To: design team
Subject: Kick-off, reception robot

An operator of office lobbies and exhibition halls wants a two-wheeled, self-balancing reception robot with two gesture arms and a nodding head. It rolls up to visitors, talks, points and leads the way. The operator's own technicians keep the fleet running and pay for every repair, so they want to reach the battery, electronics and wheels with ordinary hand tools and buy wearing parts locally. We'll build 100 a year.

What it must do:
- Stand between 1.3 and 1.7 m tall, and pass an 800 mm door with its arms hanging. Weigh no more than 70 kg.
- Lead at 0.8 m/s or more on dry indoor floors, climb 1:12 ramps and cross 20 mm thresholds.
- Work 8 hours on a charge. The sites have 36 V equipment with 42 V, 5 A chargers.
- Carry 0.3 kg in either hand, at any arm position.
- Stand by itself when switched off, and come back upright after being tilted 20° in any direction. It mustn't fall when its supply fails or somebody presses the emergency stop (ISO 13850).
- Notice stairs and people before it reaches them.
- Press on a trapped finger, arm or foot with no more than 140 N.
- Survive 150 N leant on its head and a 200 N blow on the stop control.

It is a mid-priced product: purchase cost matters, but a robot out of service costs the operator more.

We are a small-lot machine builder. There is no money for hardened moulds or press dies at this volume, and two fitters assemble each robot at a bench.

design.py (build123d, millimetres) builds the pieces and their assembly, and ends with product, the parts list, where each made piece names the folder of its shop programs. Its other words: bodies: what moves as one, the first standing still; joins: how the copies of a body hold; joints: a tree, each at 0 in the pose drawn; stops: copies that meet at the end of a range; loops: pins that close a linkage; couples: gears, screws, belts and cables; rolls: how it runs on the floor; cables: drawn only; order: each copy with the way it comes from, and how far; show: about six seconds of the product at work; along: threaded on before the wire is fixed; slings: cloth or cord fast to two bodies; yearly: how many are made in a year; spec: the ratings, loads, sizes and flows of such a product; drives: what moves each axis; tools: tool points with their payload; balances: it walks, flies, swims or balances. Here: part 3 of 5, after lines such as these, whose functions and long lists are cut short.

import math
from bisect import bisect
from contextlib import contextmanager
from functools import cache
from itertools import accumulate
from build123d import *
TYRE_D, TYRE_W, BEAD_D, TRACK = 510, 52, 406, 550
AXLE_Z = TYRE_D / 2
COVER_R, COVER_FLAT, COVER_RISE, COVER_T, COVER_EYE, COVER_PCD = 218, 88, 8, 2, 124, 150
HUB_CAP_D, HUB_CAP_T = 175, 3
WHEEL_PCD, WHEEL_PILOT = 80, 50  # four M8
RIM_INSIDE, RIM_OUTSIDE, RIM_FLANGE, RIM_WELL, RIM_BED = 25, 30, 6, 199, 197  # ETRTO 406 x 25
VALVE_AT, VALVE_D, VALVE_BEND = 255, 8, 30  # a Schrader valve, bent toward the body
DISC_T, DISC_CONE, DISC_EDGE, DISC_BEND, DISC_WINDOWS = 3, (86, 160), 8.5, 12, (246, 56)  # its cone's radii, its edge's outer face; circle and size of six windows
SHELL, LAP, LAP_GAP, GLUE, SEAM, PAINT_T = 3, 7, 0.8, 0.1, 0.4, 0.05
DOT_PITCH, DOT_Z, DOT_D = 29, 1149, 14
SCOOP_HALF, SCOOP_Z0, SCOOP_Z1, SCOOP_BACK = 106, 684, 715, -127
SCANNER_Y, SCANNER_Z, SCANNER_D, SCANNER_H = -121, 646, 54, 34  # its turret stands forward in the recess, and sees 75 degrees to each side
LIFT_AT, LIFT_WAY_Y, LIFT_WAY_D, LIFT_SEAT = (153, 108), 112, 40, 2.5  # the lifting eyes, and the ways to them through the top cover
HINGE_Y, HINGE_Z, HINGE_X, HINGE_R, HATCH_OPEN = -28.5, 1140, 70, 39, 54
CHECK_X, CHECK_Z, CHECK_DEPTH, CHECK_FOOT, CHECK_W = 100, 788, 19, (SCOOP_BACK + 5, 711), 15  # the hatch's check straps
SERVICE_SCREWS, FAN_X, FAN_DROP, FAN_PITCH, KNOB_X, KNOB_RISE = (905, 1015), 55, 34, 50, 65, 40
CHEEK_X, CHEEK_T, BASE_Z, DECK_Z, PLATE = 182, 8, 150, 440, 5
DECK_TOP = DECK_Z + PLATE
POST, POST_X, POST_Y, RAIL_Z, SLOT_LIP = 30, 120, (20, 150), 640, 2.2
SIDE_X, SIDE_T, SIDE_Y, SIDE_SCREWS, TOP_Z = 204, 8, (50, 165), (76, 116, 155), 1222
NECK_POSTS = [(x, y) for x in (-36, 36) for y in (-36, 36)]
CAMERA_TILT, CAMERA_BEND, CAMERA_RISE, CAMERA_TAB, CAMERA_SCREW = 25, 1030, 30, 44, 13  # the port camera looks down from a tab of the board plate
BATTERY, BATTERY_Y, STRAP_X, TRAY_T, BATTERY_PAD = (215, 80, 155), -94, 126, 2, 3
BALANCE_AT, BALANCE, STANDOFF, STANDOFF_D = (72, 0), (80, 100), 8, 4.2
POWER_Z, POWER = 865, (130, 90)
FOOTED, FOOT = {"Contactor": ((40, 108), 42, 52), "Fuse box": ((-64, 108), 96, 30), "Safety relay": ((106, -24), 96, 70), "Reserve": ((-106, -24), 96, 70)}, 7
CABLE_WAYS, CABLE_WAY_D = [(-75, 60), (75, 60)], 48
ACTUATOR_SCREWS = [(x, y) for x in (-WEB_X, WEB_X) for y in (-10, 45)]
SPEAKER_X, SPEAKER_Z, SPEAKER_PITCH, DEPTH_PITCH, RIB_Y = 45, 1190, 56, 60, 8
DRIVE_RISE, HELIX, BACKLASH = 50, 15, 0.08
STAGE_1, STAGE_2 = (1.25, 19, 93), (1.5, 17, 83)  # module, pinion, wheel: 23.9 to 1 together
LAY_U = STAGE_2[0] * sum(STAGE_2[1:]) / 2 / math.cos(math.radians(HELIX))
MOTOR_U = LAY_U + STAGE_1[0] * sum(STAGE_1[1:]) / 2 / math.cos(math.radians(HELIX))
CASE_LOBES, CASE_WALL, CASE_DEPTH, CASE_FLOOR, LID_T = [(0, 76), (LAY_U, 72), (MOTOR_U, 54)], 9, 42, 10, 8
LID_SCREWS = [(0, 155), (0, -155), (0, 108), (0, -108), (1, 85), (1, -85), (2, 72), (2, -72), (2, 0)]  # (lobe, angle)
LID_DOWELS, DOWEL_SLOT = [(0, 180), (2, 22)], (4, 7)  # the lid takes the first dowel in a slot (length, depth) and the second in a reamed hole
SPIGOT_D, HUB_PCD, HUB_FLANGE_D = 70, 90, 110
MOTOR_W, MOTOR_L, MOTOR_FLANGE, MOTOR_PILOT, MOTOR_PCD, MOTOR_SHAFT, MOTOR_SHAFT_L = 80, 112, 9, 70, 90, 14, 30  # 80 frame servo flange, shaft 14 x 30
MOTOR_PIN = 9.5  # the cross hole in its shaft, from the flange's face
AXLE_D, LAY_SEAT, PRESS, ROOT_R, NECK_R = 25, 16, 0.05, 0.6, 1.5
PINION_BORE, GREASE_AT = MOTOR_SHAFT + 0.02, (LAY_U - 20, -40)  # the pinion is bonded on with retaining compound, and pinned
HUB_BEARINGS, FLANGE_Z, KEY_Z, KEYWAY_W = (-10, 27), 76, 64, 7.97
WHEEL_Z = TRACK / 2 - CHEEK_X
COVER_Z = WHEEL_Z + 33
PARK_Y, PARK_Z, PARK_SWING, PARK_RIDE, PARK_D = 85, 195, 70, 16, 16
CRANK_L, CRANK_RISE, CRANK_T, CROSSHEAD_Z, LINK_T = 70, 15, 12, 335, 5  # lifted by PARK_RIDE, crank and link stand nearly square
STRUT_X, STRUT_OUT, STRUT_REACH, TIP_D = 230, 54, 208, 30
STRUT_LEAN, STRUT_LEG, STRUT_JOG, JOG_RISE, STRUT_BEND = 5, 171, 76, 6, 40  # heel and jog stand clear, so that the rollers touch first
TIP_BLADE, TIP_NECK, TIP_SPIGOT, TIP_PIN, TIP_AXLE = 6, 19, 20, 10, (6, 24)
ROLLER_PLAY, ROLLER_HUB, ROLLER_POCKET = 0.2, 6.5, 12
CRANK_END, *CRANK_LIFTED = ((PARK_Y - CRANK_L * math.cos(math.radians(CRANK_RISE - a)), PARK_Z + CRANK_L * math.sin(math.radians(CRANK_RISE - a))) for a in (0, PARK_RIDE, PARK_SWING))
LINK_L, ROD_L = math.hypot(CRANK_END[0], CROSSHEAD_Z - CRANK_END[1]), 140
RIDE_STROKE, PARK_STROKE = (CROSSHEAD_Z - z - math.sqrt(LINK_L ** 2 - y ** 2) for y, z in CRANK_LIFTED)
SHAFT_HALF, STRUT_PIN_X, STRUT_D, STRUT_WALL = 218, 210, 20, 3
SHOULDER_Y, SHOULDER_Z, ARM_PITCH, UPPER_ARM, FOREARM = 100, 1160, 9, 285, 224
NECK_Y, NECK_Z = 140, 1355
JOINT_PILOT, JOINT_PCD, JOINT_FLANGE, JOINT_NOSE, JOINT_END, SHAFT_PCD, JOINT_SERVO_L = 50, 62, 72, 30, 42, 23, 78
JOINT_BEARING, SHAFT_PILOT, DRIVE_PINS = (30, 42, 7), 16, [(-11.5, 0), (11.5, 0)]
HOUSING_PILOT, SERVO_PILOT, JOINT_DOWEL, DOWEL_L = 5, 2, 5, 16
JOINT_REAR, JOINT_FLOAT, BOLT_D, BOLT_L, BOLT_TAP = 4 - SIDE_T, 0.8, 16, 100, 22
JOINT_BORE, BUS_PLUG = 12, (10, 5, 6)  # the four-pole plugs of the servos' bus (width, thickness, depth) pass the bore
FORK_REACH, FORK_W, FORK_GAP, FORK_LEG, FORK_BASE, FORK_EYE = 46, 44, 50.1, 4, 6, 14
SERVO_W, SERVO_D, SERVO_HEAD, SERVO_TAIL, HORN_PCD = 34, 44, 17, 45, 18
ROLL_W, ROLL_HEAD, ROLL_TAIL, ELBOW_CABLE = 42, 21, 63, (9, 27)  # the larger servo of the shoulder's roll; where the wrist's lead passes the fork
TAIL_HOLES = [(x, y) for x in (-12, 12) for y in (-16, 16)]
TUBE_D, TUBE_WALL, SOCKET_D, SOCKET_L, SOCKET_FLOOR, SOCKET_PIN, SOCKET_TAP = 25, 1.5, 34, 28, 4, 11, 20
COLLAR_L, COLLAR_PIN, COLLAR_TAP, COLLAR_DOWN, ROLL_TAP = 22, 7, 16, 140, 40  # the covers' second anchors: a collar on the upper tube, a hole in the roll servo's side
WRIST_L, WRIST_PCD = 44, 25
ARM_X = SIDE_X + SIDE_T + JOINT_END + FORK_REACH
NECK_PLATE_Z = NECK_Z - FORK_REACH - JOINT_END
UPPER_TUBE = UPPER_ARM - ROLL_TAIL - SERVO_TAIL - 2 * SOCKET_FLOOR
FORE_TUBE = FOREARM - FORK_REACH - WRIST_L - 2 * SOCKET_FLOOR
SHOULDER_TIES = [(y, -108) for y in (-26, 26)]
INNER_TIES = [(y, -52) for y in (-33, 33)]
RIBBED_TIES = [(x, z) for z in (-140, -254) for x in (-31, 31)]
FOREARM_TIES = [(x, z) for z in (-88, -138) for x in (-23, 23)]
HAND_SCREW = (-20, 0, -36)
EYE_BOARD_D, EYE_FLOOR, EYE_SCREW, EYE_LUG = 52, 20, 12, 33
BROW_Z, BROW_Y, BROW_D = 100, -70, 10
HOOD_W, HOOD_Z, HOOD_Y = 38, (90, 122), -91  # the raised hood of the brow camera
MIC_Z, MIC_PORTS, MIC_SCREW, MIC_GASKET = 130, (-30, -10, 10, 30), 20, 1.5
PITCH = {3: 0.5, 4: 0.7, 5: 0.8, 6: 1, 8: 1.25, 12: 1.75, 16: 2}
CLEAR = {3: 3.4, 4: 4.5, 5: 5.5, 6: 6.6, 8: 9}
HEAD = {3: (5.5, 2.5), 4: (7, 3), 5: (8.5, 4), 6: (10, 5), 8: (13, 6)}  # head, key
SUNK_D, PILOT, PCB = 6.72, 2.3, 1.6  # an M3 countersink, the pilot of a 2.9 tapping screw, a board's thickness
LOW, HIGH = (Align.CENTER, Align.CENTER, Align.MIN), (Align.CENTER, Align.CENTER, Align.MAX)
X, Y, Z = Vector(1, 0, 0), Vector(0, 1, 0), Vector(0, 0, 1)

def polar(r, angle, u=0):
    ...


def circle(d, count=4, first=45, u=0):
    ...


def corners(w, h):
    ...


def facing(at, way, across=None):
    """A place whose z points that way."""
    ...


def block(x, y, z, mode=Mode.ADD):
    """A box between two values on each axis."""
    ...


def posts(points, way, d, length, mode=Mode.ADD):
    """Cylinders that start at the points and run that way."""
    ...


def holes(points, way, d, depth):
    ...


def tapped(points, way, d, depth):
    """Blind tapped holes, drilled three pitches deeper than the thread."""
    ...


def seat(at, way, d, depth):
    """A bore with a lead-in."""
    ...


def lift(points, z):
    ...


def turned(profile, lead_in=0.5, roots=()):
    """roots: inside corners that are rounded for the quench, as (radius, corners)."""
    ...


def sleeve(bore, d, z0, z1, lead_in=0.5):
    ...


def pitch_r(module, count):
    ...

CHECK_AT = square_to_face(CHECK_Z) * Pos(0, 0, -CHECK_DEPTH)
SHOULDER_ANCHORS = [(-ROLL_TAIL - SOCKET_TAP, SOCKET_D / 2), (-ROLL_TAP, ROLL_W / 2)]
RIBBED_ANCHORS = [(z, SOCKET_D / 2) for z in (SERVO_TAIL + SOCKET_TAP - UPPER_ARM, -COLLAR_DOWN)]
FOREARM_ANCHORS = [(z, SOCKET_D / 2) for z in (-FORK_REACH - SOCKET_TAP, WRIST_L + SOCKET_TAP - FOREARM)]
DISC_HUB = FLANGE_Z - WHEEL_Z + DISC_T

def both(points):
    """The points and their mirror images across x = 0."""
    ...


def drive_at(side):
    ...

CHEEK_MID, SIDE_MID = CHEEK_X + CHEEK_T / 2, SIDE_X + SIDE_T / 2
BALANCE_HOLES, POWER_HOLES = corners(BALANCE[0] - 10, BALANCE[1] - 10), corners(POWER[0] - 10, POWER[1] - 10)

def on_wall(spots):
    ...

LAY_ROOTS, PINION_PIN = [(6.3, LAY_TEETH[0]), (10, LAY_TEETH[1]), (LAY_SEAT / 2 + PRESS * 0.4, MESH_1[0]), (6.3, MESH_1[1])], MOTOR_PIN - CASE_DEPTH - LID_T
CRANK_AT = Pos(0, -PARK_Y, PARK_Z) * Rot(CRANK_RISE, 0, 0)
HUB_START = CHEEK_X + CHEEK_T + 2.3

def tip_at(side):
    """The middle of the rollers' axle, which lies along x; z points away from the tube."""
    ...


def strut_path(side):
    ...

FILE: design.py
# ---------------------------------------------------------------- joints of arms and neck
@cache
def make_joint_housing():
    pilot, width, bore = JOINT_PILOT / 2, JOINT_BEARING[2], (JOINT_BEARING[1] + 0.01) / 2  # H7
    rear, nose = JOINT_REAR + width + JOINT_FLOAT, JOINT_NOSE - width - JOINT_FLOAT
    with BuildPart() as housing:
        turned([(bore, -HOUSING_PILOT), (pilot - 0.015, -HOUSING_PILOT), (pilot - 0.015, 0), (JOINT_FLANGE / 2, 0), (JOINT_FLANGE / 2, 8), (pilot, 8), (pilot, JOINT_NOSE), (bore, JOINT_NOSE),
                (bore, nose), (19, nose), (19, rear), (bore, rear)])
        holes(lift(circle(JOINT_PCD), 0), Z, 4, 8)
        holes([(-JOINT_PCD / 2, 0, 0)], Z, JOINT_DOWEL + 0.1, 8)
    return housing.part


@cache
def make_joint_spacer():
    """Between the inner rings; its collar keeps it centred until the shaft is in."""
    bore, r, z0, z1 = JOINT_BEARING[0] / 2 + 0.1, 16.8, JOINT_REAR + JOINT_BEARING[2], JOINT_NOSE - JOINT_BEARING[2]
    with BuildPart() as spacer:
        turned([(bore, z0), (r, z0), (r, z0 + 7), (18.6, z0 + 7), (18.6, z1 - 7), (r, z1 - 7), (r, z1), (bore, z1)], 0.3)
    return spacer.part


SHAFT_START = JOINT_REAR + 0.3  # short of the servo's output


def joint_shaft_profile():
    r, pilot, core, bore, step_ = JOINT_BEARING[0] / 2 - 0.005, SHAFT_PILOT / 2 - 0.015, (BOLT_D - PITCH[BOLT_D]) / 2, JOINT_BORE / 2, SHAFT_START + BOLT_TAP + 6  # g6 in the bearings
    return [(core, SHAFT_START), (r, SHAFT_START), (r, JOINT_NOSE), (16.5, JOINT_NOSE), (16.5, JOINT_END), (pilot, JOINT_END), (pilot, JOINT_END + 3), (bore, JOINT_END + 3), (bore, step_), (core, step_)]


@cache
def make_joint_shaft():
    with BuildPart() as shaft:
        turned(joint_shaft_profile(), 0.4)
        holes([(0, 0, SHAFT_START)], Z, BOLT_D, BOLT_TAP)
        holes(lift(DRIVE_PINS, SHAFT_START), Z, 4, 8)
        tapped(lift(circle(SHAFT_PCD), JOINT_END), -Z, 4, 10)
    return shaft.part


HORN_HOLES = circle(HORN_PCD)


def fork_outline():
    with BuildSketch(Plane.XZ) as outline:
        with BuildLine():
            rise = FORK_REACH - FORK_BASE
            a = math.degrees(math.acos(FORK_EYE / math.hypot(FORK_W / 2, rise)) - math.atan2(rise, FORK_W / 2))
            x, z = polar(FORK_EYE, a)
            Polyline((-x, FORK_REACH + z), (-FORK_W / 2, FORK_BASE), (-FORK_W / 2, 0), (FORK_W / 2, 0), (FORK_W / 2, FORK_BASE), (x, FORK_REACH + z))
            ThreePointArc((x, FORK_REACH + z), (0, FORK_REACH + FORK_EYE), (-x, FORK_REACH + z))
        make_face()
    return outline.sketch


@cache
def make_fork():
    half = FORK_GAP / 2 + FORK_LEG
    with BuildPart() as fork:
        extrude(fork_outline(), half, both=True)
        block((-30, 30), (-FORK_GAP / 2, FORK_GAP / 2), (FORK_BASE, 70), Mode.SUBTRACT)
        seat((0, 0, 0), Z, SHAFT_PILOT, FORK_BASE)
        holes(lift(circle(SHAFT_PCD), 0), Z, CLEAR[4], FORK_BASE)
        holes(lift(TAIL_HOLES, 0), Z, 3, FORK_BASE)
        holes([(x, -half, FORK_REACH + z) for x, z in HORN_HOLES], Y, CLEAR[3], 2 * half)
    return fork.part


@cache
def make_tube_socket():
    r = SOCKET_D / 2
    with BuildPart() as socket:
        turned([(6, 0), (24, 0), (24, SOCKET_FLOOR), (r, SOCKET_FLOOR), (r, SOCKET_L), (TUBE_D / 2 + 0.05, SOCKET_L), (TUBE_D / 2 + 0.05, SOCKET_FLOOR), (6, SOCKET_FLOOR)])
        holes(lift(TAIL_HOLES, 0), Z, CLEAR[3], SOCKET_FLOOR)
        holes([(-r, 0, SOCKET_PIN)], X, 4, SOCKET_D)
        holes([(-r, 0, SOCKET_TAP)], X, 3, SOCKET_D)
    return socket.part


@cache
def make_tube_collar():
    r = SOCKET_D / 2
    with BuildPart() as collar_:
        sleeve(TUBE_D + 0.1, SOCKET_D, 0, COLLAR_L)
        holes([(-r, 0, COLLAR_PIN)], X, 4, SOCKET_D)
        holes([(-r, 0, COLLAR_TAP)], X, 3, SOCKET_D)
    return collar_.part


COLLAR_RISE = UPPER_ARM - COLLAR_DOWN - COLLAR_TAP  # from the elbow


def arm_tube(length, ways, *more):
    with BuildPart() as tube:
        sleeve(TUBE_D - 2 * TUBE_WALL, TUBE_D, 0, length, 0)
        for z, way in zip((SOCKET_PIN - SOCKET_FLOOR, length - SOCKET_PIN + SOCKET_FLOOR, *more), ways):
            holes([Z * z - way * TUBE_D / 2], way, 4, TUBE_D)
    return tube.part


@cache
def make_upper_tube():
    return arm_tube(UPPER_TUBE, (Y, X, Y), COLLAR_RISE + COLLAR_PIN - SERVO_TAIL - SOCKET_FLOOR)


@cache
def make_fore_tube():
    return arm_tube(FORE_TUBE, (Y, Y))


# ---------------------------------------------------------------- circuit boards, bare
def bare_board(size, screws):
    with BuildPart() as board:
        with BuildSketch():
            RectangleRounded(*size, 3)
        extrude(amount=PCB)
        holes(lift(screws, 0), Z, 3.2, PCB)
    return board.part


@cache
def make_power_board():
    return bare_board(POWER, POWER_HOLES)


@cache
def make_balance_board():
    return bare_board(BALANCE, BALANCE_HOLES)


@cache
def make_eye_board():
    with BuildPart() as board:
        Cylinder(EYE_BOARD_D / 2, PCB, align=LOW)
        holes(both([(EYE_SCREW, 0, 0)]), Z, 3.2, PCB)
    return board.part


# ---------------------------------------------------------------- bought parts
def hexagon(flats, z0, z1, mode=Mode.ADD):
    with BuildSketch(Plane.XY.offset(z0)) as face:
        RegularPolygon(flats / 2, 6, major_radius=False)
    extrude(face.sketch, z1 - z0, mode=mode)


def case(x, y, z, r=3):
    """A box whose upright edges are rounded."""
    with BuildSketch(Plane.XY.offset(z[0])) as face:
        with Locations((sum(x) / 2, sum(y) / 2)):
            RectangleRounded(x[1] - x[0], y[1] - y[0], r)
    extrude(face.sketch, z[1] - z[0])


# Boxed units stand on z = 0 and are screwed from below: size, holes, their thread (those of fan and microphones are plain), fins
UNITS = {"Computer": ((170, 170, 40), corners(150, 150), 4, 15), "Wheel driver": ((104, 70, 30), corners(84, 50), 4, 9),
         "Servo converter": ((74, 74, 32), both([(28, 0)]), 4, 7), "Logic converter": ((74, 74, 32), both([(28, 0)]), 4, 7),
         "Microphones": ((20, 72, 8), [(0, -MIC_SCREW), (0, MIC_SCREW)], None, 0), "Speaker": ((70, 30, 16), both([(SPEAKER_PITCH / 2, 0)]), 3, 0),
         "Depth camera": ((90, 24, 24), both([(DEPTH_PITCH / 2, 0)]), 3, 0), "Port camera": ((38, 38, 30), both([(CAMERA_SCREW, 0)]), 4, 0),
         "Scanner": ((56, 56, SCANNER_H), both([(20, 0)]), 3, 0), "Fan": ((60, 60, 15), corners(FAN_PITCH, FAN_PITCH), None, 0)}
PANEL_PARTS = {"Stop button": (40, 32, 42), "Main switch": (20, 6, 34), "Charge socket": (24, 5, 28), "Release button": (22, 6, 34), "Lift button": (22, 6, 34),
               "Drop sensor": (24, 4, 22)}  # head, rise, depth
FRONT_DEPTH, FRONT_THREAD, FRONT_PLUG_L = 22, 13, 46  # the one connector of all the front's leads
FRONT_LEADS = dict(scanner=(-3, 0, 4), depth=(3, 0, 4), left_speaker=(4.5, 6, 2.5), right_speaker=(0, 6.5, 2.5), right_lamp=(-4.5, 6, 2.5), left_lamp=(2.5, -6, 2.5), sonars=(-2.5, -6, 2.5))


def on_edge(unit_, **ports):
    """Sockets (x, edge, cable) in the two edges of a boxed unit."""
    _, depth, height = UNITS[unit_][0]
    return {label: ((x, edge * depth / 2, height * 0.4), Y * edge, d) for label, (x, edge, d) in ports.items()}


def on_top(z, way=Z, **ports):
    """Sockets (x, y, cable) in a face at that height."""
    return {label: ((x, y, z), way, d) for label, (x, y, d) in ports.items()}


# Where cables plug in: place, the way that the socket faces, the cable's diameter
BUS, SOCKET_DEPTH = 3, 2
PORTS = {
    "Battery": {"out": ((-56, BATTERY[1] / 2, 120), Y, 9), "charge": ((88, BATTERY[1] / 2, 138), Y, 5)},
    "Fuse box": on_top(FOOTED["Fuse box"][2], feed=(8, 0, 9), out=(24, 0, 9), servos=(38, 12, 7), logic=(-28, 13, 5), held=(-16, 13, 5), socket=(-4, 13, 5), charge=(38, -12, 5),
                       release=(-40, 13, 3), coil=(-40, 0, 3), right=(-28, -12, 3), left=(-16, -12, 3), reserve=(-4, -12, 3), contact=(22, -13, 3)),
    "Contactor": on_top(FOOTED["Contactor"][2], feed=(-11, 0, 9), servo_feed=(-11, 12, 7), left=(11, -11, 8), servos=(11, 0, 7), right=(11, 11, 8), coil=(-2, -13, 3)),
    "Safety relay": on_top(FOOTED["Safety relay"][2], board=(-24, 0, 4), coil=(-38, 0, 3), stop=(-10, 0, 4)), "Reserve": on_top(FOOTED["Reserve"][2], feed=(24, 0, 6), brakes=(38, 0, 3)),
    "Wheel driver": on_edge("Wheel driver", feed=(0, 1, 8), release=(28, 1, 3), motor=(0, -1, 8), encoder=(-28, -1, 5), can=(28, -1, 4)),
    "Wheel motor": {"motor": ((-39, 0, -68), -X, 8), "encoder": ((-39, 0, -84), -X, 5)},
    "Parking actuator": on_top(110, feed=(0, 40, 5), position=(12, 40, 3), contact=(-12, 40, 3)),
    "Servo converter": on_edge("Servo converter", feed=(26, -1, 7), out=(-24, -1, 7)),
    "Logic converter": on_edge("Logic converter", feed=(24, -1, 5), computer=(-24, -1, 5), balance=(-28, 1, 5), held=(20, 1, 5)),
    "Computer": on_edge("Computer", feed=(-70, 1, 5), port=(0, 1, 4), head=(70, 1, BUS), bus=(-20, -1, 4), left_speaker=(8, -1, 2.5), right_speaker=(15, -1, 2.5), depth=(24, -1, 4), scanner=(34, -1, 4)),
    "Front socket": on_top(-FRONT_DEPTH, -Z, **FRONT_LEADS), "Front plug": on_top(FRONT_PLUG_L, **FRONT_LEADS),
    "Speaker": {"feed": ((0, 0, 0), -Z, 2.5)}, "Depth camera": on_edge("Depth camera", usb=(30, -1, 4)), "Port camera": on_edge("Port camera", usb=(0, -1, 4)),
    "Scanner": on_edge("Scanner", usb=(0, 1, 4)), "Fan": on_edge("Fan", feed=(0, -1, 2.5)), "Brow camera": on_top(-3, -Z, usb=(0, 0, 2.5)),
    "Microphones": {label: ((-10, y, 4), -X, d) for label, y, d in (("left", -28, 2.5), ("usb", -6, BUS), ("brow", 6, 2.5), ("right", 28, 2.5))},
    "Light strip": {"feed": ((28, 0, 3), Z, 2.5)}, "Sonar": on_top(0, -Z, feed=(-4, 0, 2.5), out=(4, 0, 2.5)),
    "Stop button": on_top(-PANEL_PARTS["Stop button"][2], -Z, out=(0, 0, 4)), "Charge socket": on_top(-PANEL_PARTS["Charge socket"][2], -Z, out=(0, 0, 5)),
    "Main switch": on_top(-PANEL_PARTS["Main switch"][2], -Z, feed=(0, -5, 5), out=(0, 5, 5), sense=(-7, 0, 2.5)),
    "Release button": on_top(-PANEL_PARTS["Release button"][2], -Z, out=(0, 0, 3)), "Drop sensor": on_top(-PANEL_PARTS["Drop sensor"][2], -Z, feed=(5, 0, 2.5), out=(-5, 0, 2.5)),
    "Lift button": on_top(-PANEL_PARTS["Lift button"][2], -Z, feed=(-5, 0, 5), out=(5, 0, 5)),
    "Joint servo": on_top(-JOINT_SERVO_L, -Z, feed=(21, 0, BUS), out=(-21, 0, BUS)),
    "Bus servo": {"head": ((0, -ELBOW_CABLE[0], -SERVO_HEAD), -Z, BUS), "side": ((SERVO_W / 2, 12, SERVO_TAIL - 16), X, BUS)},
    "Roll servo": {"head": ((-5, 0, -ROLL_HEAD), -Z, BUS), "side": ((-ROLL_W / 2, 12, ROLL_TAIL - 16), -X, BUS)},
    "Wrist servo": {"side": ((SERVO_W / 2, -ELBOW_CABLE[0], WRIST_L - 16), X, BUS)},
    "Power board": on_top(PCB, feed=(44, -34, 7), left=(16, -34, BUS), neck=(-2, -34, BUS), right=(-20, -34, BUS), key=(-44, -34, 2.5), reserve=(-55, 14, 6), link=(19, 35, 5), parking=(0, 35, 5), bus=(-20, 35, 4),
                          left_fan=(37, 35, 2.5), right_fan=(-37, 35, 2.5), left_lamp=(48, 35, 2.5), right_lamp=(-48, 35, 2.5)),
    "Balance board": on_top(PCB, safety=(-20, 43, 4), hold=(0, 43, 3), struts=(19, 43, 3), feed=(-11, 25, 5), link=(12, 25, 5), left=(29, 10, 4), right=(-29, 10, 4),
                            left_sonars=(18, -30, 2.5), right_sonars=(-18, -30, 2.5), front_sonars=(0, -30, 2.5), rear_sonars=(12, -43, 2.5), drop=(-12, -43, 2.5)),
    "Eye board": on_top(0, -Z, feed=(0, 0, 2.5)),
}
SERVOS = {"Joint servo", "Roll servo", "Bus servo", "Wrist servo"}
SOCKETED = {*UNITS, *PANEL_PARTS, *FOOTED, *SERVOS, "Battery", "Wheel motor", "Parking actuator", "Front socket", "Front plug"} - {"Fan"}


def socket_depth(piece):
    return BUS_PLUG[2] if piece in SERVOS else SOCKET_DEPTH * (piece in SOCKETED)


def plug_sockets(piece):
    """Sockets, keyed by one cut corner."""
    for at, way, d in PORTS[piece].values() if piece in SOCKETED else ():
        w, h = (size / 2 + 0.1 for size in BUS_PLUG[:2]) if piece in SERVOS else (d / 2 + 0.5,) * 2
        with BuildSketch(Plane(at, x_dir=Y if piece in SERVOS else None, z_dir=way)) as mouth:
            Polygon((-w, -h), (w, -h), (w, h / 2), (w - h / 2, h), (-w, h), align=None)
        extrude(mouth.sketch, -socket_depth(piece), mode=Mode.SUBTRACT)


@cache
def make_screw(d, length):
    head, key = HEAD[d]
    with BuildPart() as screw:
        turned([(0, -length), (d / 2, -length), (d / 2, 0), (head / 2, 0), (head / 2, d), (0, d)], 0.3)
        hexagon(key, d * 0.45, d, Mode.SUBTRACT)
    return screw.part


@cache
def make_sunk_screw(length):
    with BuildPart() as screw:
        turned([(0, -length), (1.5, -length), (1.5, 1.5 - SUNK_D / 2), (SUNK_D / 2, 0), (0, 0)], 0.3)
        hexagon(2, -1.1, 0, Mode.SUBTRACT)
    return screw.part

@cache
def make_tapping_screw(length):
    with BuildPart() as screw:
        turned([(0, -length), (0.3, -length), (1.45, 2.3 - length), (1.45, 0), (2.75, 0), (2.75, 1.4), (1.8, 2.4), (0, 2.4)], 0)
        for turn in (0, 90):
            with Locations(Pos(0, 0, 2.4) * Rot(0, 0, turn)):
                Box(3, 0.7, 2.4, mode=Mode.SUBTRACT)
    return screw.part


@cache
def make_shoulder_screw():
    with BuildPart() as screw:
        turned([(0, -16), (3, -16), (3, -6), (3.99, -6), (3.99, 0), (6.5, 0), (6.5, 5.5), (0, 5.5)], 0.3)
        hexagon(4, 2.2, 5.5, Mode.SUBTRACT)
    return screw.part


@cache
def make_hollow_bolt():
    with BuildPart() as bolt:
        hexagon(22, 0, 7)
        Cylinder(BOLT_D / 2, BOLT_L, align=HIGH)
        seat((0, 0, 7), -Z, JOINT_BORE, BOLT_L + 7)
    return bolt.part


@cache
def make_eye_bolt():
    with BuildPart() as bolt:
        turned([(0, -20), (4, -20), (4, 0), (10, 0), (10, 6), (0, 6)])
        with Locations(Pos(0, 0, 18) * Rot(90, 0, 0)):
            Torus(14, 4)
    return bolt.part


@cache
def make_grease_nipple():
    with BuildPart() as nipple:
        turned([(0, -5.5), (3, -5.5), (3, 0), (2.2, 0), (2.2, 6), (3.25, 7.5), (2.2, 10), (0, 10)], 0)
        hexagon(7, 0, 3)
    return nipple.part


@cache
def make_board_spacer():
    with BuildPart() as spacer:
        hexagon(5.5, 0, STANDOFF)
        Cylinder(1.5, PLATE, align=HIGH)
        holes([(0, 0, STANDOFF)], -Z, 3, 6)
    return spacer.part


@cache
def make_microphone_gasket():
    with BuildPart() as gasket:
        Box(*UNITS["Microphones"][0][:2], MIC_GASKET, align=LOW)
        holes([(0, y, 0) for y in MIC_PORTS], Z, 3, MIC_GASKET)
        holes(lift(UNITS["Microphones"][1], 0), Z, 7, MIC_GASKET)
    return gasket.part


@cache
def make_ring(bore, d, z0, z1):
    """Washers, inserts, spacers, seals and the rings of bearings."""
    with BuildPart() as ring_:
        sleeve(bore, d, z0, z1, 0.3 if d - bore > 3 and z1 - z0 > 1 else 0)
    return ring_.part


@cache
def make_pin(d, length):
    with BuildPart() as pin:
        turned([(0, 0), (d / 2, 0), (d / 2, length), (0, length)], 0.3)
    return pin.part


@cache
def make_spring_pin(d, length):
    """As it sits in its hole."""
    with BuildPart() as pin:
        sleeve(0.45 * d, d + 0.04, 0, length, 0.3)
    return pin.part


@cache
def make_grommet():
    with BuildPart() as grommet:
        r = CABLE_WAY_D / 2
        turned([(r - 3, -2), (r + 2, -2), (r + 2, 0), (r, 0), (r, PLATE), (r + 2, PLATE), (r + 2, PLATE + 2), (r - 3, PLATE + 2)])
    return grommet.part


@cache
def make_check_strap():
    """Between its eyes it is as long as they are apart with the hatch open; shut, it hangs in a loop over the battery."""
    eye, foot, axis = CHECK_AT * Pos(0, 0, -0.5), Vector(0, *CHECK_FOOT) + Y * 0.5, Vector(0, HINGE_Y, HINGE_Z)
    taut, tail = ((eye.position - axis).rotate(Axis.X, -HATCH_OPEN) + axis - foot).length, 9
    top = [((eye * Pos(0, v, 0)).position.Y, (eye * Pos(0, v, 0)).position.Z) for v in (tail, -14)]
    path = lambda low: [*top, (-72, 750), (-72, low), (-98, low), (-98, 738), (foot.Y, 738), (foot.Y, foot.Z - tail)]
    low = 600 - (taut + 2 * tail - sum(map(math.dist, path(600), path(600)[1:])) + 8) / 2
    with BuildPart() as strap:
        with BuildSketch(Plane.YZ):
            with BuildLine():
                FilletPolyline(*path(low), radius=8)
            trace(line_width=1)
        extrude(amount=CHECK_W / 2, both=True)
        holes([(eye * Pos(0, 0, 1)).position], -eye.z_axis.direction, CLEAR[3], 2)
        holes([foot - Y], Y, CLEAR[3], 2)
    return strap.part


@cache
def make_nut(d, flats, height, collar=0):
    with BuildPart() as nut:
        hexagon(flats, 0, height)
        if collar:
            posts([(0, 0, height)], Z, flats - 2, collar)
        holes([(0, 0, 0)], Z, d, height + collar)
    return nut.part


@cache
def make_key():
    with BuildPart() as key:
        with BuildSketch(Plane.YZ):
            SlotOverall(25, 8, rotation=90)
        extrude(amount=7)
    return key.part


@cache
def make_slot_nut():
    with BuildPart() as nut:
        Box(13, 16, 4, align=HIGH)
        holes([(0, 0, 0)], -Z, 5, 4)
        posts([(0, 5.3, -4)], -Z, 4, 1)
        with Locations((0, 5.3, SLOT_LIP - 9 + 1.8)):  # the sprung ball, which keeps it where it is put
            Sphere(1.8)
    return nut.part


@cache
def make_rim():
    bead, inside, outside = BEAD_D / 2, RIM_INSIDE / 2, RIM_OUTSIDE / 2
    half = [(RIM_BED, inside), (RIM_BED + 2.5, outside), (bead + RIM_FLANGE, outside), (bead + RIM_FLANGE, inside), (bead, inside), (bead, inside - 3), (RIM_WELL, inside - 5)]
    with BuildPart() as rim:
        turned([(r, -z) for r, z in half] + half[::-1], 0)
        holes([(*polar(RIM_BED - 1, VALVE_AT), 0)], (*polar(1, VALVE_AT), 0), VALVE_D + 0.5, 5)
    return rim.part


@cache
def make_tyre():
    """With its beads on the rim's seats, and its tube between them."""
    r, bead = TYRE_W / 2, BEAD_D / 2
    with BuildPart() as tyre:
        with BuildSketch(Plane.XZ):
            with Locations((AXLE_Z - r, 0)):
                Circle(r)
            with Locations((bead, 0)):
                Rectangle(2 * RIM_FLANGE, 2 * r, mode=Mode.SUBTRACT)
            with Locations((bead - 0.3, 0)):
                Rectangle(r, RIM_INSIDE, align=(Align.MIN, Align.CENTER))
            with Locations((AXLE_Z - r, 0)):
                Circle(r - 4, mode=Mode.SUBTRACT)
            with Locations(*[(AXLE_Z - r + x, z) for x, z in (polar(r, a) for a in (-32, -11, 11, 32))]):
                Circle(1.2, mode=Mode.SUBTRACT)
        revolve(axis=Axis.Z)
    return tyre.part


@cache
def make_valve():
    """Its x points away from the axle."""
    foot, knee = Vector(BEAD_D / 2 - 0.3, 0, 0), Vector(RIM_BED - 12, 0, 0)
    way = -X.rotate(Axis.Y, -VALVE_BEND)
    with BuildPart() as valve:
        with BuildLine() as path:
            FilletPolyline(foot, knee, knee + way * 18, radius=10)
        with BuildSketch(Plane.YZ.offset(foot.X)):
            Circle(VALVE_D / 2)
        sweep(path=path.line)
        posts([knee + way * 16], way, VALVE_D + 2, 11)
    return valve.part


@cache
def make_tube_plug():
    with BuildPart() as cap:
        turned([(0, -9), (STRUT_D / 2 - STRUT_WALL + 0.3, -9), (STRUT_D / 2 - STRUT_WALL + 0.3, 0), (STRUT_D / 2, 0), (STRUT_D / 2, 1.5), (0, 1.5)])
    return cap.part


@cache
def make_wheel_motor():
    with BuildPart() as motor:
        case((-MOTOR_W / 2, MOTOR_W / 2), (-MOTOR_W / 2, MOTOR_W / 2), (-MOTOR_FLANGE, 0), 5)
        turned([(0, -MOTOR_L), (30, -MOTOR_L), (30, 16 - MOTOR_L), (39, 16 - MOTOR_L), (39, -8), (MOTOR_PILOT / 2 - 0.015, -8), (MOTOR_PILOT / 2 - 0.015, 3), (0, 3)])
        holes(lift(circle(MOTOR_PCD), 0), -Z, CLEAR[5], MOTOR_FLANGE)
        holes([(0, 0, 3)], -Z, MOTOR_SHAFT + 0.2, 100)
        holes([(0, 0, -19.5)], -Z, 37, 51)
        plug_sockets("Wheel motor")
    return motor.part


@cache
def make_motor_rotor():
    with BuildPart() as rotor:
        r = MOTOR_SHAFT / 2
        turned([(0, -96), (r, -96), (r, -70), (18, -70), (18, -20), (r, -20), (r, MOTOR_SHAFT_L), (0, MOTOR_SHAFT_L)])
        holes([(-r, 0, MOTOR_PIN)], X, 4, 2 * r)
    return rotor.part


@cache
def make_parking_actuator():
    top = CROSSHEAD_Z - DECK_TOP + ROD_L
    with BuildPart() as actuator:
        case((-39, 39), (-22, 62), (0, 5), 6)
        case((-25, 25), (-22, 62), (5, 40), 10)
        posts([(0, 40, 40)], Z, 38, 70)
        posts([(0, 0, 0)], -Z, 36, DECK_TOP - CROSSHEAD_Z - 20)
        holes([(0, 0, top)], -Z, 24.2, PARK_STROKE + 10)
        holes([(0, 0, top)], -Z, 20.1, ROD_L)
        holes(lift(ACTUATOR_SCREWS, 0), Z, CLEAR[4], 5)
        plug_sockets("Parking actuator")
    return actuator.part


@cache
def make_parking_rod():
    with BuildPart() as rod:
        Box(2 * CRANK_T, 20, 24)
        Cylinder(10, ROD_L, align=LOW)
        posts([(0, 0, ROD_L - 10)], Z, 24, 10)
        holes([(-CRANK_T, 0, 0)], X, 6, 2 * CRANK_T)
    return rod.part


@cache
def make_joint_servo():
    with BuildPart() as servo:
        pilot = JOINT_PILOT / 2 - 0.015  # it centres in the plate
        turned([(11.1, -JOINT_SERVO_L), (26, -JOINT_SERVO_L), (26, -6), (JOINT_FLANGE / 2, -6), (JOINT_FLANGE / 2, 0), (pilot, 0), (pilot, SERVO_PILOT), (18, SERVO_PILOT), (18, -12), (11.1, -12)])
        holes(lift(circle(JOINT_PCD), 0), -Z, CLEAR[4], 6)
        holes([(-JOINT_PCD / 2, 0, 0)], -Z, JOINT_DOWEL + 0.1, 6)
        plug_sockets("Joint servo")
    return servo.part


@cache
def make_joint_output():
    with BuildPart() as output:
        bore, face = BOLT_D / 2 + 0.2, JOINT_REAR + SIDE_T
        turned([(bore, -JOINT_SERVO_L - 1), (11, -JOINT_SERVO_L - 1), (11, -11.8), (16.5, -11.8), (16.5, face), (bore, face)], 0.3)
        holes(lift(DRIVE_PINS, face), -Z, 4, 6)
    return output.part


def forked_servo(name, width, head, tail, shaft, side_holes=()):
    """Its horn and its idler each run in a ball bearing of that bore."""
    with BuildPart() as servo:
        with BuildSketch(Plane.XZ) as outline:
            with Locations((0, (tail - head) / 2)):
                Rectangle(width, tail + head)
            fillet(outline.vertices().group_by(Axis.Y)[0], 10)
        extrude(amount=SERVO_D / 2, both=True)
        holes([(0, -SERVO_D / 2, 0)], Y, shaft + 0.2, SERVO_D)
        for s in (-1, 1):
            holes([(0, s * SERVO_D / 2, 0)], Y * -s, 26.4, 4.2)
        holes(lift(TAIL_HOLES, tail), -Z, 3, 8)
        for z in side_holes:
            holes([(-width / 2, 0, z)], X, 3, 6)
        plug_sockets(name)
    return servo.part


@cache
def make_bus_servo():
    return forked_servo("Bus servo", SERVO_W, SERVO_HEAD, SERVO_TAIL, 10)


@cache
def make_roll_servo():
    return forked_servo("Roll servo", ROLL_W, ROLL_HEAD, ROLL_TAIL, 20, [ROLL_TAP])


@cache
def make_servo_horn(shaft):
    with BuildPart() as horn:
        posts([(0, -SERVO_D / 2, 0)], Y, shaft, SERVO_D)
        for s in (-1, 1):
            posts([(0, s * FORK_GAP / 2, 0)], Y * -s, 26, 7.05)
            holes([(x, s * FORK_GAP / 2, z) for x, z in HORN_HOLES], Y * -s, 3, 7.05)
    return horn.part


@cache
def make_wrist_servo():
    with BuildPart() as servo:
        case((-SERVO_W / 2, SERVO_W / 2), (-SERVO_D / 2, SERVO_D / 2), (3, WRIST_L))
        holes([(0, 0, 3)], Z, 32.3, 5.2)
        holes([(0, 0, 3)], Z, 10.1, 22)
        holes(lift(TAIL_HOLES, WRIST_L), -Z, 3, 8)
        plug_sockets("Wrist servo")
    return servo.part


@cache
def make_wrist_flange():
    with BuildPart() as flange:
        turned([(0, 0), (16, 0), (16, 8), (5, 8), (5, 24), (0, 24)], 0.3)
        holes(lift(circle(WRIST_PCD), 0), Z, 3, 8)
    return flange.part


@cache
def make_battery():
    with BuildPart() as pack:
        Box(*BATTERY, align=LOW)
        fillet(pack.edges(), 4)
        plug_sockets("Battery")
    return pack.part


@cache
def make_slab(x, y, z):
    """Pads and light strips."""
    with BuildPart() as slab:
        Box(x, y, z, align=LOW)
    return slab.part


@cache
def make_unit(name):
    (w, d, h), screws, thread, fins = UNITS[name]
    with BuildPart() as unit:
        case((-w / 2, w / 2), (-d / 2, d / 2), (0, h))
        holes(lift(screws, 0), Z, thread or CLEAR[4 if name == "Fan" else 3], 7 if thread else h)
        if fins:
            with Locations((0, 0, h)), GridLocations(w / (fins + 1), 1, fins, 1):
                Box(w / (fins + 1) / 2, d, h / 2, mode=Mode.SUBTRACT)
        if name == "Depth camera":
            posts([(k * DOT_PITCH, 0, h) for k in (-1, 0, 1)], Z, DOT_D - 1, 9)
        if name == "Port camera":
            posts([(0, 0, h)], Z, 30, 10)
        if name == "Scanner":
            posts([(0, 0, h)], Z, SCANNER_D, SCOOP_Z1 - SCANNER_Z - h - 3)
        if name == "Microphones":
            holes([(0, y, h) for y in MIC_PORTS], -Z, 1.5, 1)
        if name == "Speaker":
            with BuildSketch(Plane.XY.offset(h)):
                SlotOverall(w - 12, d - 6)
            extrude(amount=-3, mode=Mode.SUBTRACT)
        if name == "Fan":
            holes([(0, 0, 0)], Z, 56, h)
            posts([(0, 0, 1)], Z, 24, h - 2)
            with Locations((0, 0, h / 2)), PolarLocations(20, 7), Locations(Rot(45, 0, 0)):
                Box(18, 13, 1)
        plug_sockets(name)
    return unit.part


@cache
def make_footed(name):
    """A unit that stands on the deck."""
    _, length, height = FOOTED[name]
    with BuildPart() as unit:
        case((-length / 2 - FOOT - 6, length / 2 + FOOT + 6), (-20, 20), (0, 5))
        case((-length / 2, length / 2), (-20, 20), (5, height))
        plug_sockets(name)
        holes(both([(length / 2 + FOOT, 0, 0)]), Z, CLEAR[4], 5)
    return unit.part


@cache
def make_brow_camera():
    with BuildPart() as camera:
        case((-17, 17), (-8, 8), (-3, 0))
        posts([(0, 0, 0)], Z, BROW_D, BROW_Y - HOOD_Y - 1)
        holes(both([(13, 0, 0)]), -Z, 3.2, 3)
    return camera.part


@cache
def make_panel_part(name):
    """A 22 mm panel part: button, switch, socket or sensor."""
    head, rise, depth = PANEL_PARTS[name]
    with BuildPart() as part:
        turned([(0, -depth), (11, -depth), (11, 0), (14, 0), (14, 3)] + ([(9, 3), (9, rise - 9), (head / 2, rise - 9), (head / 2, rise - 4)] if head > 28 else [(head / 2, 3)])
               + [(head / 2 - 3, rise), (0, rise)], 0)
        plug_sockets(name)
    return part.part


@cache
def make_front_socket():
    with BuildPart() as socket_:
        turned([(0, -FRONT_DEPTH), (11, -FRONT_DEPTH), (11, 0), (14, 0), (14, 3), (11, 3), (11, FRONT_THREAD), (0, FRONT_THREAD)])
        plug_sockets("Front socket")
    return socket_.part


@cache
def make_front_plug():
    with BuildPart() as plug_:
        turned([(0, FRONT_THREAD), (11, FRONT_THREAD), (11, 5), (14, 5), (14, 22), (12, 22), (12, FRONT_PLUG_L), (0, FRONT_PLUG_L)])
        plug_sockets("Front plug")
    return plug_.part


@cache
def make_blanking_plug():
    r = LIFT_WAY_D / 2
    with BuildPart() as plug_:
        turned([(0, 0), (r - 2, 0), (r - 2, -5), (r + 0.3, -5), (r + 0.3, 0), (r + 2.5, 0), (r + 2.5, 1), (r - 8, LIFT_SEAT), (0, LIFT_SEAT)])
    return plug_.part


# ---------------------------------------------------------------- where each copy goes, in the order of assembly
PLACES, BODIES, JOINS, STEPS, HERE = {}, {"frame": []}, [], [[]], Location()


def toward(place, way):
    return Vector(way).transform(Matrix(place.wrapped.Transformation()), is_direction=True)


def rounded_off(v):
    return [round(c, 5) + 0 for c in v]


def spot(place, *at):
    return rounded_off((place * Pos(*at)).position)


def copy(piece, place, body="frame", **joins):
    """Names a copy; press=other or glue=other joins it."""
    PLACES.setdefault(piece, []).append(place)
    name = f"{piece}-{len(PLACES[piece])}"
    BODIES.setdefault(body, []).append(name)
    JOINS.extend([name, other, how] for how, others in joins.items() for other in ([others] if isinstance(others, str) else others))
    return name


def step(names, way=None, travel=40, **more):
    STEPS[-1].append({"put": names, **({"from": rounded_off(way), "travel": travel} if way is not None else {}), **more})
    return names


def fit(piece, place, way=None, travel=40, body="frame", **joins):
    return step([copy(piece, place, body, **joins)], way, travel)[0]


def fit_all(piece, frame, points, way, travel, body="frame", up=None, **joins):
    """Copies whose z points the way that they come from."""
    return step([copy(piece, frame * facing(p, way, up), body, **joins) for p in points], toward(frame, way), travel)


def screws(size, frame, points, way, body="frame", kind="Screw"):
    return fit_all(f"{kind} {size}", frame, points, way, float(size.split("x")[1]) + 2, body)


def cross_pin(size, frame, at, way, into, body="frame"):
    return fit_all(f"Spring pin {size}", frame, [at], way, float(size.split("x")[1]) + 4, body, press=into)[0]


def bearing(kind, place, way, travel, fixed, turning, housing=(), shaft=()):
    """housing, shaft: what its rings are pressed in or on."""
    rings = [copy(f"{kind} outer ring", place, fixed, press=housing), copy(f"{kind} inner ring", place, turning, press=shaft)]
    return step(rings, way, travel)[1]


@contextmanager
def group(name, way, travel, **more):
    STEPS.append([])
    yield
    steps = STEPS.pop()
    STEPS[-1].append({"group": name, "steps": steps})
    step(["@" + name], way, travel, **more)


SIDES = {"left": 1, "right": -1}
JOINTS, DRIVES, COUPLES, LOOPS, TOOLS = [], [], [], [], []


def hinge(name, on, at, axis, swing=None, by=None, rating=None, **more):
    JOINTS.append({"name": name, "type": "hinge", "on": on, "moves": name, "at": rounded_off(at), "axis": rounded_off(axis), **({"range": swing} if swing else {}), **more})
    if by:
        DRIVES.append({"joint": name, "by": by, **dict(zip(("rated", "peak", "speed", "brake"), rating))})


def screwed_in(place, stage, count, hand):
    """A helical gear goes in along its teeth."""
    return {"lead": round(hand * 2 * math.pi * pitch_r(stage[0], count) / math.tan(math.radians(HELIX)), 1), "at": rounded_off(place.position)}


def wheel_drive(side):
    s, at, wheel, lay, rotor = SIDES[side], drive_at(SIDES[side]), f"{side} wheel", f"{side} layshaft", f"{side} rotor"
    out, lay_at, motor_at = X * s, at * Pos(LAY_U, 0, 0), at * Pos(MOTOR_U, 0, 0)
    cheek = fit("Cheek", Pos(s * CHEEK_MID - CHEEK_T / 2, 0, 0))
    fit_all("Shaft bush", HERE, [(s * (CHEEK_X + CHEEK_T), k * PARK_Y, PARK_Z) for k in (-1, 1)], out, 15, press=cheek)
    hub, box = fit("Bearing hub", at, out, 25), fit("Gear case", at, -out, 20)
    screws("M8x30", at, lift(circle(HUB_PCD), CHEEK_T + 12), Z)
    inner = bearing("6205", at * Pos(0, 0, HUB_BEARINGS[0]), -out, 55, "frame", wheel, hub)
    with group(f"{side} layshaft with its gear", -out, 45):
        layshaft = fit("Layshaft", lay_at, body=lay)
        lay_gear = fit("Lay gear", lay_at, out, 25, lay, press=layshaft)
        for z, way in ((-CASE_FLOOR, out), (-CASE_DEPTH - 6, -out)):  # pressed on by their inner rings
            bearing("6900", lay_at * Pos(0, 0, z), way, 12, "frame", lay, shaft=layshaft)
    with group(f"{side} shaft with its gear", -out, 155, **screwed_in(at, STAGE_2, STAGE_2[2], 1)):
        shaft = fit("Wheel shaft", at, body=wheel, press=inner)
        gear = fit("Output gear", at, -out, 20, wheel, press=shaft)
    fit("Bearing spacer", at, out, 110, wheel)
    bearing("6205", at * Pos(0, 0, HUB_BEARINGS[1]), out, 90, "frame", wheel, hub, shaft)
    fit("Lip seal", at * Pos(0, 0, HUB_BEARINGS[1] + 16), out, 70, press=hub)
    fit_all("Pin 3x12", at, lift(on_wall(LID_DOWELS), 6 - CASE_DEPTH), -Z, 15, press=box)
    with group(f"{side} lid", -out, 20):
        fit("Gear lid", at * Pos(0, 0, -CASE_DEPTH))
        fit_all("Grease nipple", at, [(*GREASE_AT, -CASE_DEPTH - LID_T)], -Z, 10)
    screws("M4x16", at, lift(on_wall(LID_SCREWS), -CASE_DEPTH - LID_T), -Z)
    face = motor_at * Pos(0, 0, -CASE_DEPTH - LID_T)
    with group(f"{side} motor", -out, 45, **screwed_in(motor_at, STAGE_1, STAGE_1[1], 1)):
        motor = step([copy("Wheel motor", face), copy("Motor rotor", face, rotor)])
        pinion = fit("Motor pinion", motor_at, out, 30, rotor, glue=motor[1])
        cross_pin("4x24", motor_at, (-12, 0, PINION_PIN), X, [pinion, motor[1]], rotor)
    screws("M5x16", face, lift(circle(MOTOR_PCD), -MOTOR_FLANGE), -Z)
    hinge(wheel, "frame", at.position, X, by=motor, rating=(15, 40, 225, True))
    hinge(lay, "frame", lay_at.position, X)
    hinge(rotor, "frame", motor_at.position, X)
    COUPLES.extend([{"follows": lay, "drive": wheel, "ratio": -STAGE_2[2] / STAGE_2[1], "between": [layshaft, gear]},
                    {"follows": rotor, "drive": lay, "ratio": -STAGE_1[2] / STAGE_1[1], "between": [pinion, lay_gear]}])


def road_wheel(side):
    at, out, wheel = drive_at(SIDES[side]), X * SIDES[side], f"{side} wheel"
    fit("Key", at * Pos(AXLE_D / 2 - 4, 0, KEY_Z), toward(at, X), 15, wheel, press=f"Wheel shaft-{1 if side == 'left' else 2}")
    fit("Wheel flange", at, out, 75, wheel)
    fit("Washer M16", at * Pos(0, 0, FLANGE_Z + 8), out, 30, wheel)
    fit("Locknut M16", at * Pos(0, 0, FLANGE_Z + 14), out, 30, wheel)
    middle = at * Pos(0, 0, WHEEL_Z)
    with group(f"{side} road wheel", out, 60):
        rim = fit("Rim", middle, body=wheel)
        fit("Wheel", middle, out, 40, wheel, weld=rim)
        tyre = copy("Tyre", middle, wheel, press=rim)
        step([tyre, copy("Valve", middle * Rot(0, 0, VALVE_AT), wheel, glue=tyre)], in_place="opened")  # the valve comes vulcanised to the tube
        fit_all("Cover spacer", middle, lift(circle(COVER_PCD, 3, 0), DISC_HUB), Z, 15, wheel)
        screws("M3x10", middle, lift(circle(COVER_PCD, 3, 0), DISC_HUB - DISC_T), -Z, wheel)
    fit_all("Washer M8", middle, lift(circle(WHEEL_PCD), DISC_HUB), Z, 10, wheel)
    screws("M8x16", middle, lift(circle(WHEEL_PCD), DISC_HUB + 4), Z, wheel)
    fit("Wheel cover", at * Pos(0, 0, COVER_Z), out, 20, wheel)
    fit("Hub cap", at * Pos(0, 0, COVER_Z + COVER_T + PAINT_T), out, 20, wheel)
    screws("M3x12", at, lift(circle(COVER_PCD, 3, 0), COVER_Z + COVER_T + PAINT_T + HUB_CAP_T), Z, wheel, "Sunk screw")


ENDS, CROSS_SHAFTS = {"front": Rot(0, 0, 0), "rear": Rot(0, 0, 180)}, {}
LINK_TOP, LINK_LOW = Vector(CRANK_T + 0.5, 0, CROSSHEAD_Z), Vector(CRANK_T + 0.5, -CRANK_END[0], CRANK_END[1])


def cross_shaft(end):
    at, struts = ENDS[end], f"{end} struts"
    shaft = CROSS_SHAFTS[end] = fit("Cross shaft", at * Pos(0, -PARK_Y, PARK_Z), body=struts)
    crank = fit("Crank", at * CRANK_AT, toward(at, X), 230, struts)
    cross_pin("6x32", at * CRANK_AT, (CRANK_T / 2, 0, -16), Z, [crank, shaft], struts)
    fit("Link", at * facing(LINK_TOP, X, LINK_LOW - LINK_TOP), toward(at, X), 20, f"{end} link")
    fit_all("Shoulder screw", at, [LINK_LOW + X * 5.5], X, 18, struts)
    hinge(struts, "frame", spot(at, 0, -PARK_Y, PARK_Z), toward(at, -X))


def parking_link(end):
    at, link = ENDS[end], f"{end} link"
    fit_all("Shoulder screw", at, [LINK_TOP + X * 5.5], X, 40, "parking rod")
    hinge(link, "parking rod", spot(at, LINK_TOP), X)
    LOOPS.append({"between": [link, f"{end} struts"], "at": spot(at, LINK_LOW), "axis": [1, 0, 0]})


def parking_strut(end, side):
    s, struts = SIDES[side], f"{end} struts"
    at = ENDS[end] * Pos(s * STRUT_X, -PARK_Y, PARK_Z) * Rot(-STRUT_LEAN, 0, 0)
    foot = at * tip_at(s * (end == "front"))
    with group(f"{end} {side} strut", toward(at, X * s), 40):
        hub = fit("Strut hub", at * facing((s * (HUB_START - STRUT_X), 0, 0), X * s, Z), body=struts)
        tube = fit(f"{(side if end == 'front' else end).capitalize()} strut", at, toward(at, -Z), 45, struts)
        cross_pin("5x32", at, (0, 16, 0), -Y, [hub, tube], struts)
        fit("Tube plug", at * Pos(strut_path(0)[0]), toward(at, Z), 15, struts, press=tube)
        tip = fit("Strut tip", foot, toward(foot, Z), 25, struts, glue=tube)
        cross_pin("3x20", foot, (-STRUT_D / 2, 0, -TIP_NECK - TIP_PIN), X, [tip, tube], struts)
        axle = fit_all("Pin 6x24", foot, [(-TIP_AXLE[1] / 2, 0, 0)], X, 20, struts, press=tip)
        for k, half in ((s, "outer"), (-s, "inner")):
            roller, start = f"{end} {side} {half} roller", TIP_BLADE / 2 + ROLLER_PLAY / 2
            fit_all("Roller", foot, [(k * start, 0, 0)], X * k, 12, roller)
            fit_all("Push-on washer", foot, [(k * (start + ROLLER_HUB + ROLLER_PLAY / 2), 0, 0)], X * k, 8, struts, press=axle)
            hinge(roller, struts, foot.position, X)
    cross_pin("5x32", at, (s * (STRUT_PIN_X - STRUT_X), 0, 16), -Z, [hub, CROSS_SHAFTS[end]], struts)


def servo_in_fork(pieces, fork_at, servo_at, fork_body, case_body, way):
    """The servo slides between the fork's legs, and both its horns are screwed to them."""
    servo = step([copy(piece, servo_at, body_) for piece, body_ in zip(pieces, (case_body, fork_body))], way, 45)
    horn_screws(fork_at, fork_body)
    return servo


def horn_screws(fork_at, body_):
    for s in (-1, 1):
        screws("M3x10", fork_at, [(x, s * (FORK_GAP / 2 + FORK_LEG), FORK_REACH + z) for x, z in HORN_HOLES], Y * s, body_)


def joint_shaft(at, body_):
    shaft, fork_at = fit("Joint shaft", at, body=body_), at * Pos(0, 0, JOINT_END)
    fit_all("Pin 4x12", at, lift(DRIVE_PINS, SHAFT_START + 7), -Z, 12, body_, press=shaft)
    fork = fit("Fork", fork_at, toward(at, Z), 10, body_)
    fit("Cable bush", fork_at * Pos(0, 0, FORK_BASE - 3), toward(at, Z), 10, body_, press=fork)
    screws("M4x14", at, lift(circle(SHAFT_PCD), JOINT_END + FORK_BASE), Z, body_)


def joint_module(name, kind, plate, fixed_at, at):
    """Housing and servo each sit on a pilot and the dowel, and are screwed to their plate before the shaft is slid in."""
    out = toward(fixed_at, Z)
    fit_all("Pin 5x16", fixed_at, [(-JOINT_PCD / 2, 0, -(SIDE_T + DOWEL_L) / 2)], Z, 20, press=plate)
    with group(f"{name} housing", out, 20):
        fit("Joint housing", fixed_at)
        bearing("6806", fixed_at * Pos(0, 0, JOINT_NOSE - JOINT_BEARING[2]), out, 12, "frame", name)
        fit("Joint spacer", fixed_at, -out, 35, name)
        bearing("6806", fixed_at * Pos(0, 0, JOINT_REAR), -out, 14, "frame", name)
    servo = step([copy(f"{kind} servo", fixed_at * Pos(0, 0, -SIDE_T)), copy(f"{kind} output", at * Pos(0, 0, -SIDE_T), name)], -out, 60)
    fit_all("Screw M4x20", fixed_at, lift(circle(JOINT_PCD), -SIDE_T - 6), -Z, JOINT_SERVO_L + 22)
    return servo


def hollow_bolt(at, body_):
    fit_all("Hollow bolt", at, [(0, 0, -SIDE_T - JOINT_SERVO_L - 1)], -Z, BOLT_L + 2, body_)


def socket(at, body_):
    name = fit("Tube socket", at, toward(at, Z), 10, body_)
    screws("M3x10", at, lift(TAIL_HOLES, SOCKET_FLOOR), Z, body_)
    return name


def socket_pin(at, into, body_):
    cross_pin("4x32", at, (-16, 0, SOCKET_PIN), X, into, body_)


def covers(first, second, at, way, ties, anchors, body_, back_ties=()):
    fit(first, at, toward(at, way), 60, body_)
    screws("M3x8", at, [way * (half + 4) + Z * z for z, half in anchors], way, body_)
    fit(second, at, toward(at, -way), 60, body_)
    for side, points in ((way, ties), (-way, back_ties)):
        if points:
            screws("2.9x9.5", at, [side.cross(Z) * -u + Z * z + side * 3 for u, z in points], side, body_, "Tapping screw")


def arm_at(s):
    return Pos(s * ARM_X, SHOULDER_Y, SHOULDER_Z) * Rot(-ARM_PITCH, 0, 0)


def shoulder_at(s):
    """The joint module's frame, as it turns with the arm."""
    return arm_at(s) * Rot(0, 0, 90 - 90 * s) * Pos(-FORK_REACH - JOINT_END, 0, 0) * Rot(0, 90, 0)


def arm(side):
    s, (shoulder, upper, fore, hand_) = SIDES[side], (f"{side} {link}" for link in ("shoulder", "upper arm", "forearm", "hand"))
    at, module, fixed = arm_at(s), shoulder_at(s), facing((s * (SIDE_X + SIDE_T), SHOULDER_Y, SHOULDER_Z), X * s, -Z)
    outward, down, fork_at = at * Rot(0, 0, 90 - 90 * s), toward(at, -Z), module * Pos(0, 0, JOINT_END)
    elbow = at * Pos(0, 0, -UPPER_ARM) * Rot(0, 0, 90)
    wrist, flip = elbow * Pos(0, 0, -FOREARM), Rot(180, 0, 0)
    sockets = [outward * Pos(0, 0, -ROLL_TAIL) * flip, elbow * Pos(0, 0, SERVO_TAIL), elbow * Pos(0, 0, -FORK_REACH) * flip, wrist * Pos(0, 0, WRIST_L)]
    pitch = joint_module(shoulder, "Shoulder", f"Side plate-{1 if side == 'left' else 2}", fixed, module)
    with group(f"{side} arm", X * s, 60):
        joint_shaft(module, shoulder)
        roll = servo_in_fork(("Roll servo", "Roll horn"), fork_at, outward * flip, shoulder, upper, X * s)
        top = socket(sockets[0], upper)
        tube = fit("Upper tube", at * Pos(0, 0, SERVO_TAIL + SOCKET_FLOOR - UPPER_ARM), down, 30, upper)
        socket_pin(sockets[0], [top, tube], upper)
        band = fit("Tube collar", elbow * Pos(0, 0, COLLAR_RISE), down, 120, upper)
        cross_pin("4x32", elbow, (-16, 0, COLLAR_RISE + COLLAR_PIN), X, [band, tube], upper)
        with group(f"{side} elbow", down, 30):
            bend = step([copy("Bus servo", elbow, upper), copy("Servo horn", elbow, fore)])
            low = socket(sockets[1], upper)
        socket_pin(sockets[1], [low, tube], upper)
        with group(f"{side} forearm frame", down, 45):
            fit("Fork", elbow * Pos(0, 0, -FORK_REACH), body=fore)
            top = socket(sockets[2], fore)
            tube = fit("Fore tube", at * Pos(0, 0, WRIST_L + SOCKET_FLOOR - FOREARM - UPPER_ARM), down, 30, fore)
            socket_pin(sockets[2], [top, tube], fore)
            with group(f"{side} wrist", down, 30):
                turn = step([copy("Wrist servo", wrist, fore), copy("Wrist flange", wrist, hand_)])
                low = socket(sockets[3], fore)
            socket_pin(sockets[3], [low, tube], fore)
        horn_screws(elbow * Pos(0, 0, -FORK_REACH), fore)
        covers("Inner arm cover", "Outer arm cover", outward, -X, INNER_TIES, SHOULDER_ANCHORS, upper, SHOULDER_TIES)
        covers("Rear ribbed cover", "Front ribbed cover", at, Y, RIBBED_TIES, RIBBED_ANCHORS, upper)
        covers("Rear forearm cover", "Front forearm cover", at * Pos(0, 0, -UPPER_ARM), Y, FOREARM_TIES, FOREARM_ANCHORS, fore)
        cuff_at = outward * Pos(0, 0, -UPPER_ARM - FOREARM)
        fit("Cuff", cuff_at, down, 15, hand_)
        screws("M3x10", cuff_at, lift(circle(WRIST_PCD), -4), -Z, hand_)
        palm = fit(f"{side.capitalize()} hand", at * Pos(0, 0, -UPPER_ARM - FOREARM), down, 50, hand_)
        screws("2.9x9.5", cuff_at, [HAND_SCREW], -X, hand_, "Tapping screw")
        with group(f"{side} cap", X * -s, 115):
            cap = fit("Shoulder cap", fork_at, body=shoulder)
            fit("Cap web", fork_at, X * -s, 20, shoulder, glue=cap)
        screws("M3x8", fork_at, lift(TAIL_HOLES, -3), -Z, shoulder)
    hollow_bolt(module, shoulder)
    hinge(shoulder, "frame", fixed.position, -X, [-30 - ARM_PITCH, 120 - ARM_PITCH], pitch, (10, 10, 60, True))  # downward it gives 6 N m at most: with a loaded arm's weight, 140 N only inside the cap
    hinge(upper, shoulder, at.position, toward(at, Y * -s), [0, 45], roll, (5, 10, 60))  # toward the body it gives 3 N m at most: with the arm's weight, 80 N in the armpit
    hinge(fore, upper, elbow.position, -X, [0, 100], bend, (2, 3, 90))  # with a loaded forearm's weight, 122 N between the covers' edges
    hinge(hand_, fore, wrist.position, down * s, [-80, 80], turn, (1, 2, 120))
    TOOLS.append({"on": palm, "at": spot(wrist, 0, 0, -90), "payload_kg": 0.3})


NECK_AT, HEAD_AT = Pos(0, NECK_Y, NECK_PLATE_Z) * Rot(0, 0, 90), Pos(0, NECK_Y, NECK_Z)


def neck():
    with group("neck", Z, 110):
        turn = joint_module("neck", "Neck", fit("Neck plate", NECK_AT), NECK_AT, NECK_AT)
        with group("neck fork", Z, 45):
            joint_shaft(NECK_AT, "neck")
            nod = servo_in_fork(("Bus servo", "Servo horn"), NECK_AT * Pos(0, 0, JOINT_END), HEAD_AT * Rot(0, 0, 90), "neck", "head", Z)
        hollow_bolt(NECK_AT, "neck")
    screws("M5x16", NECK_AT, lift(NECK_POSTS, 0), Z)
    hinge("neck", "frame", NECK_AT.position, Z, [-60, 60], turn, (2, 4, 90))
    hinge("head", "neck", HEAD_AT.position, X, [-20, 20], nod, (2, 4, 60))
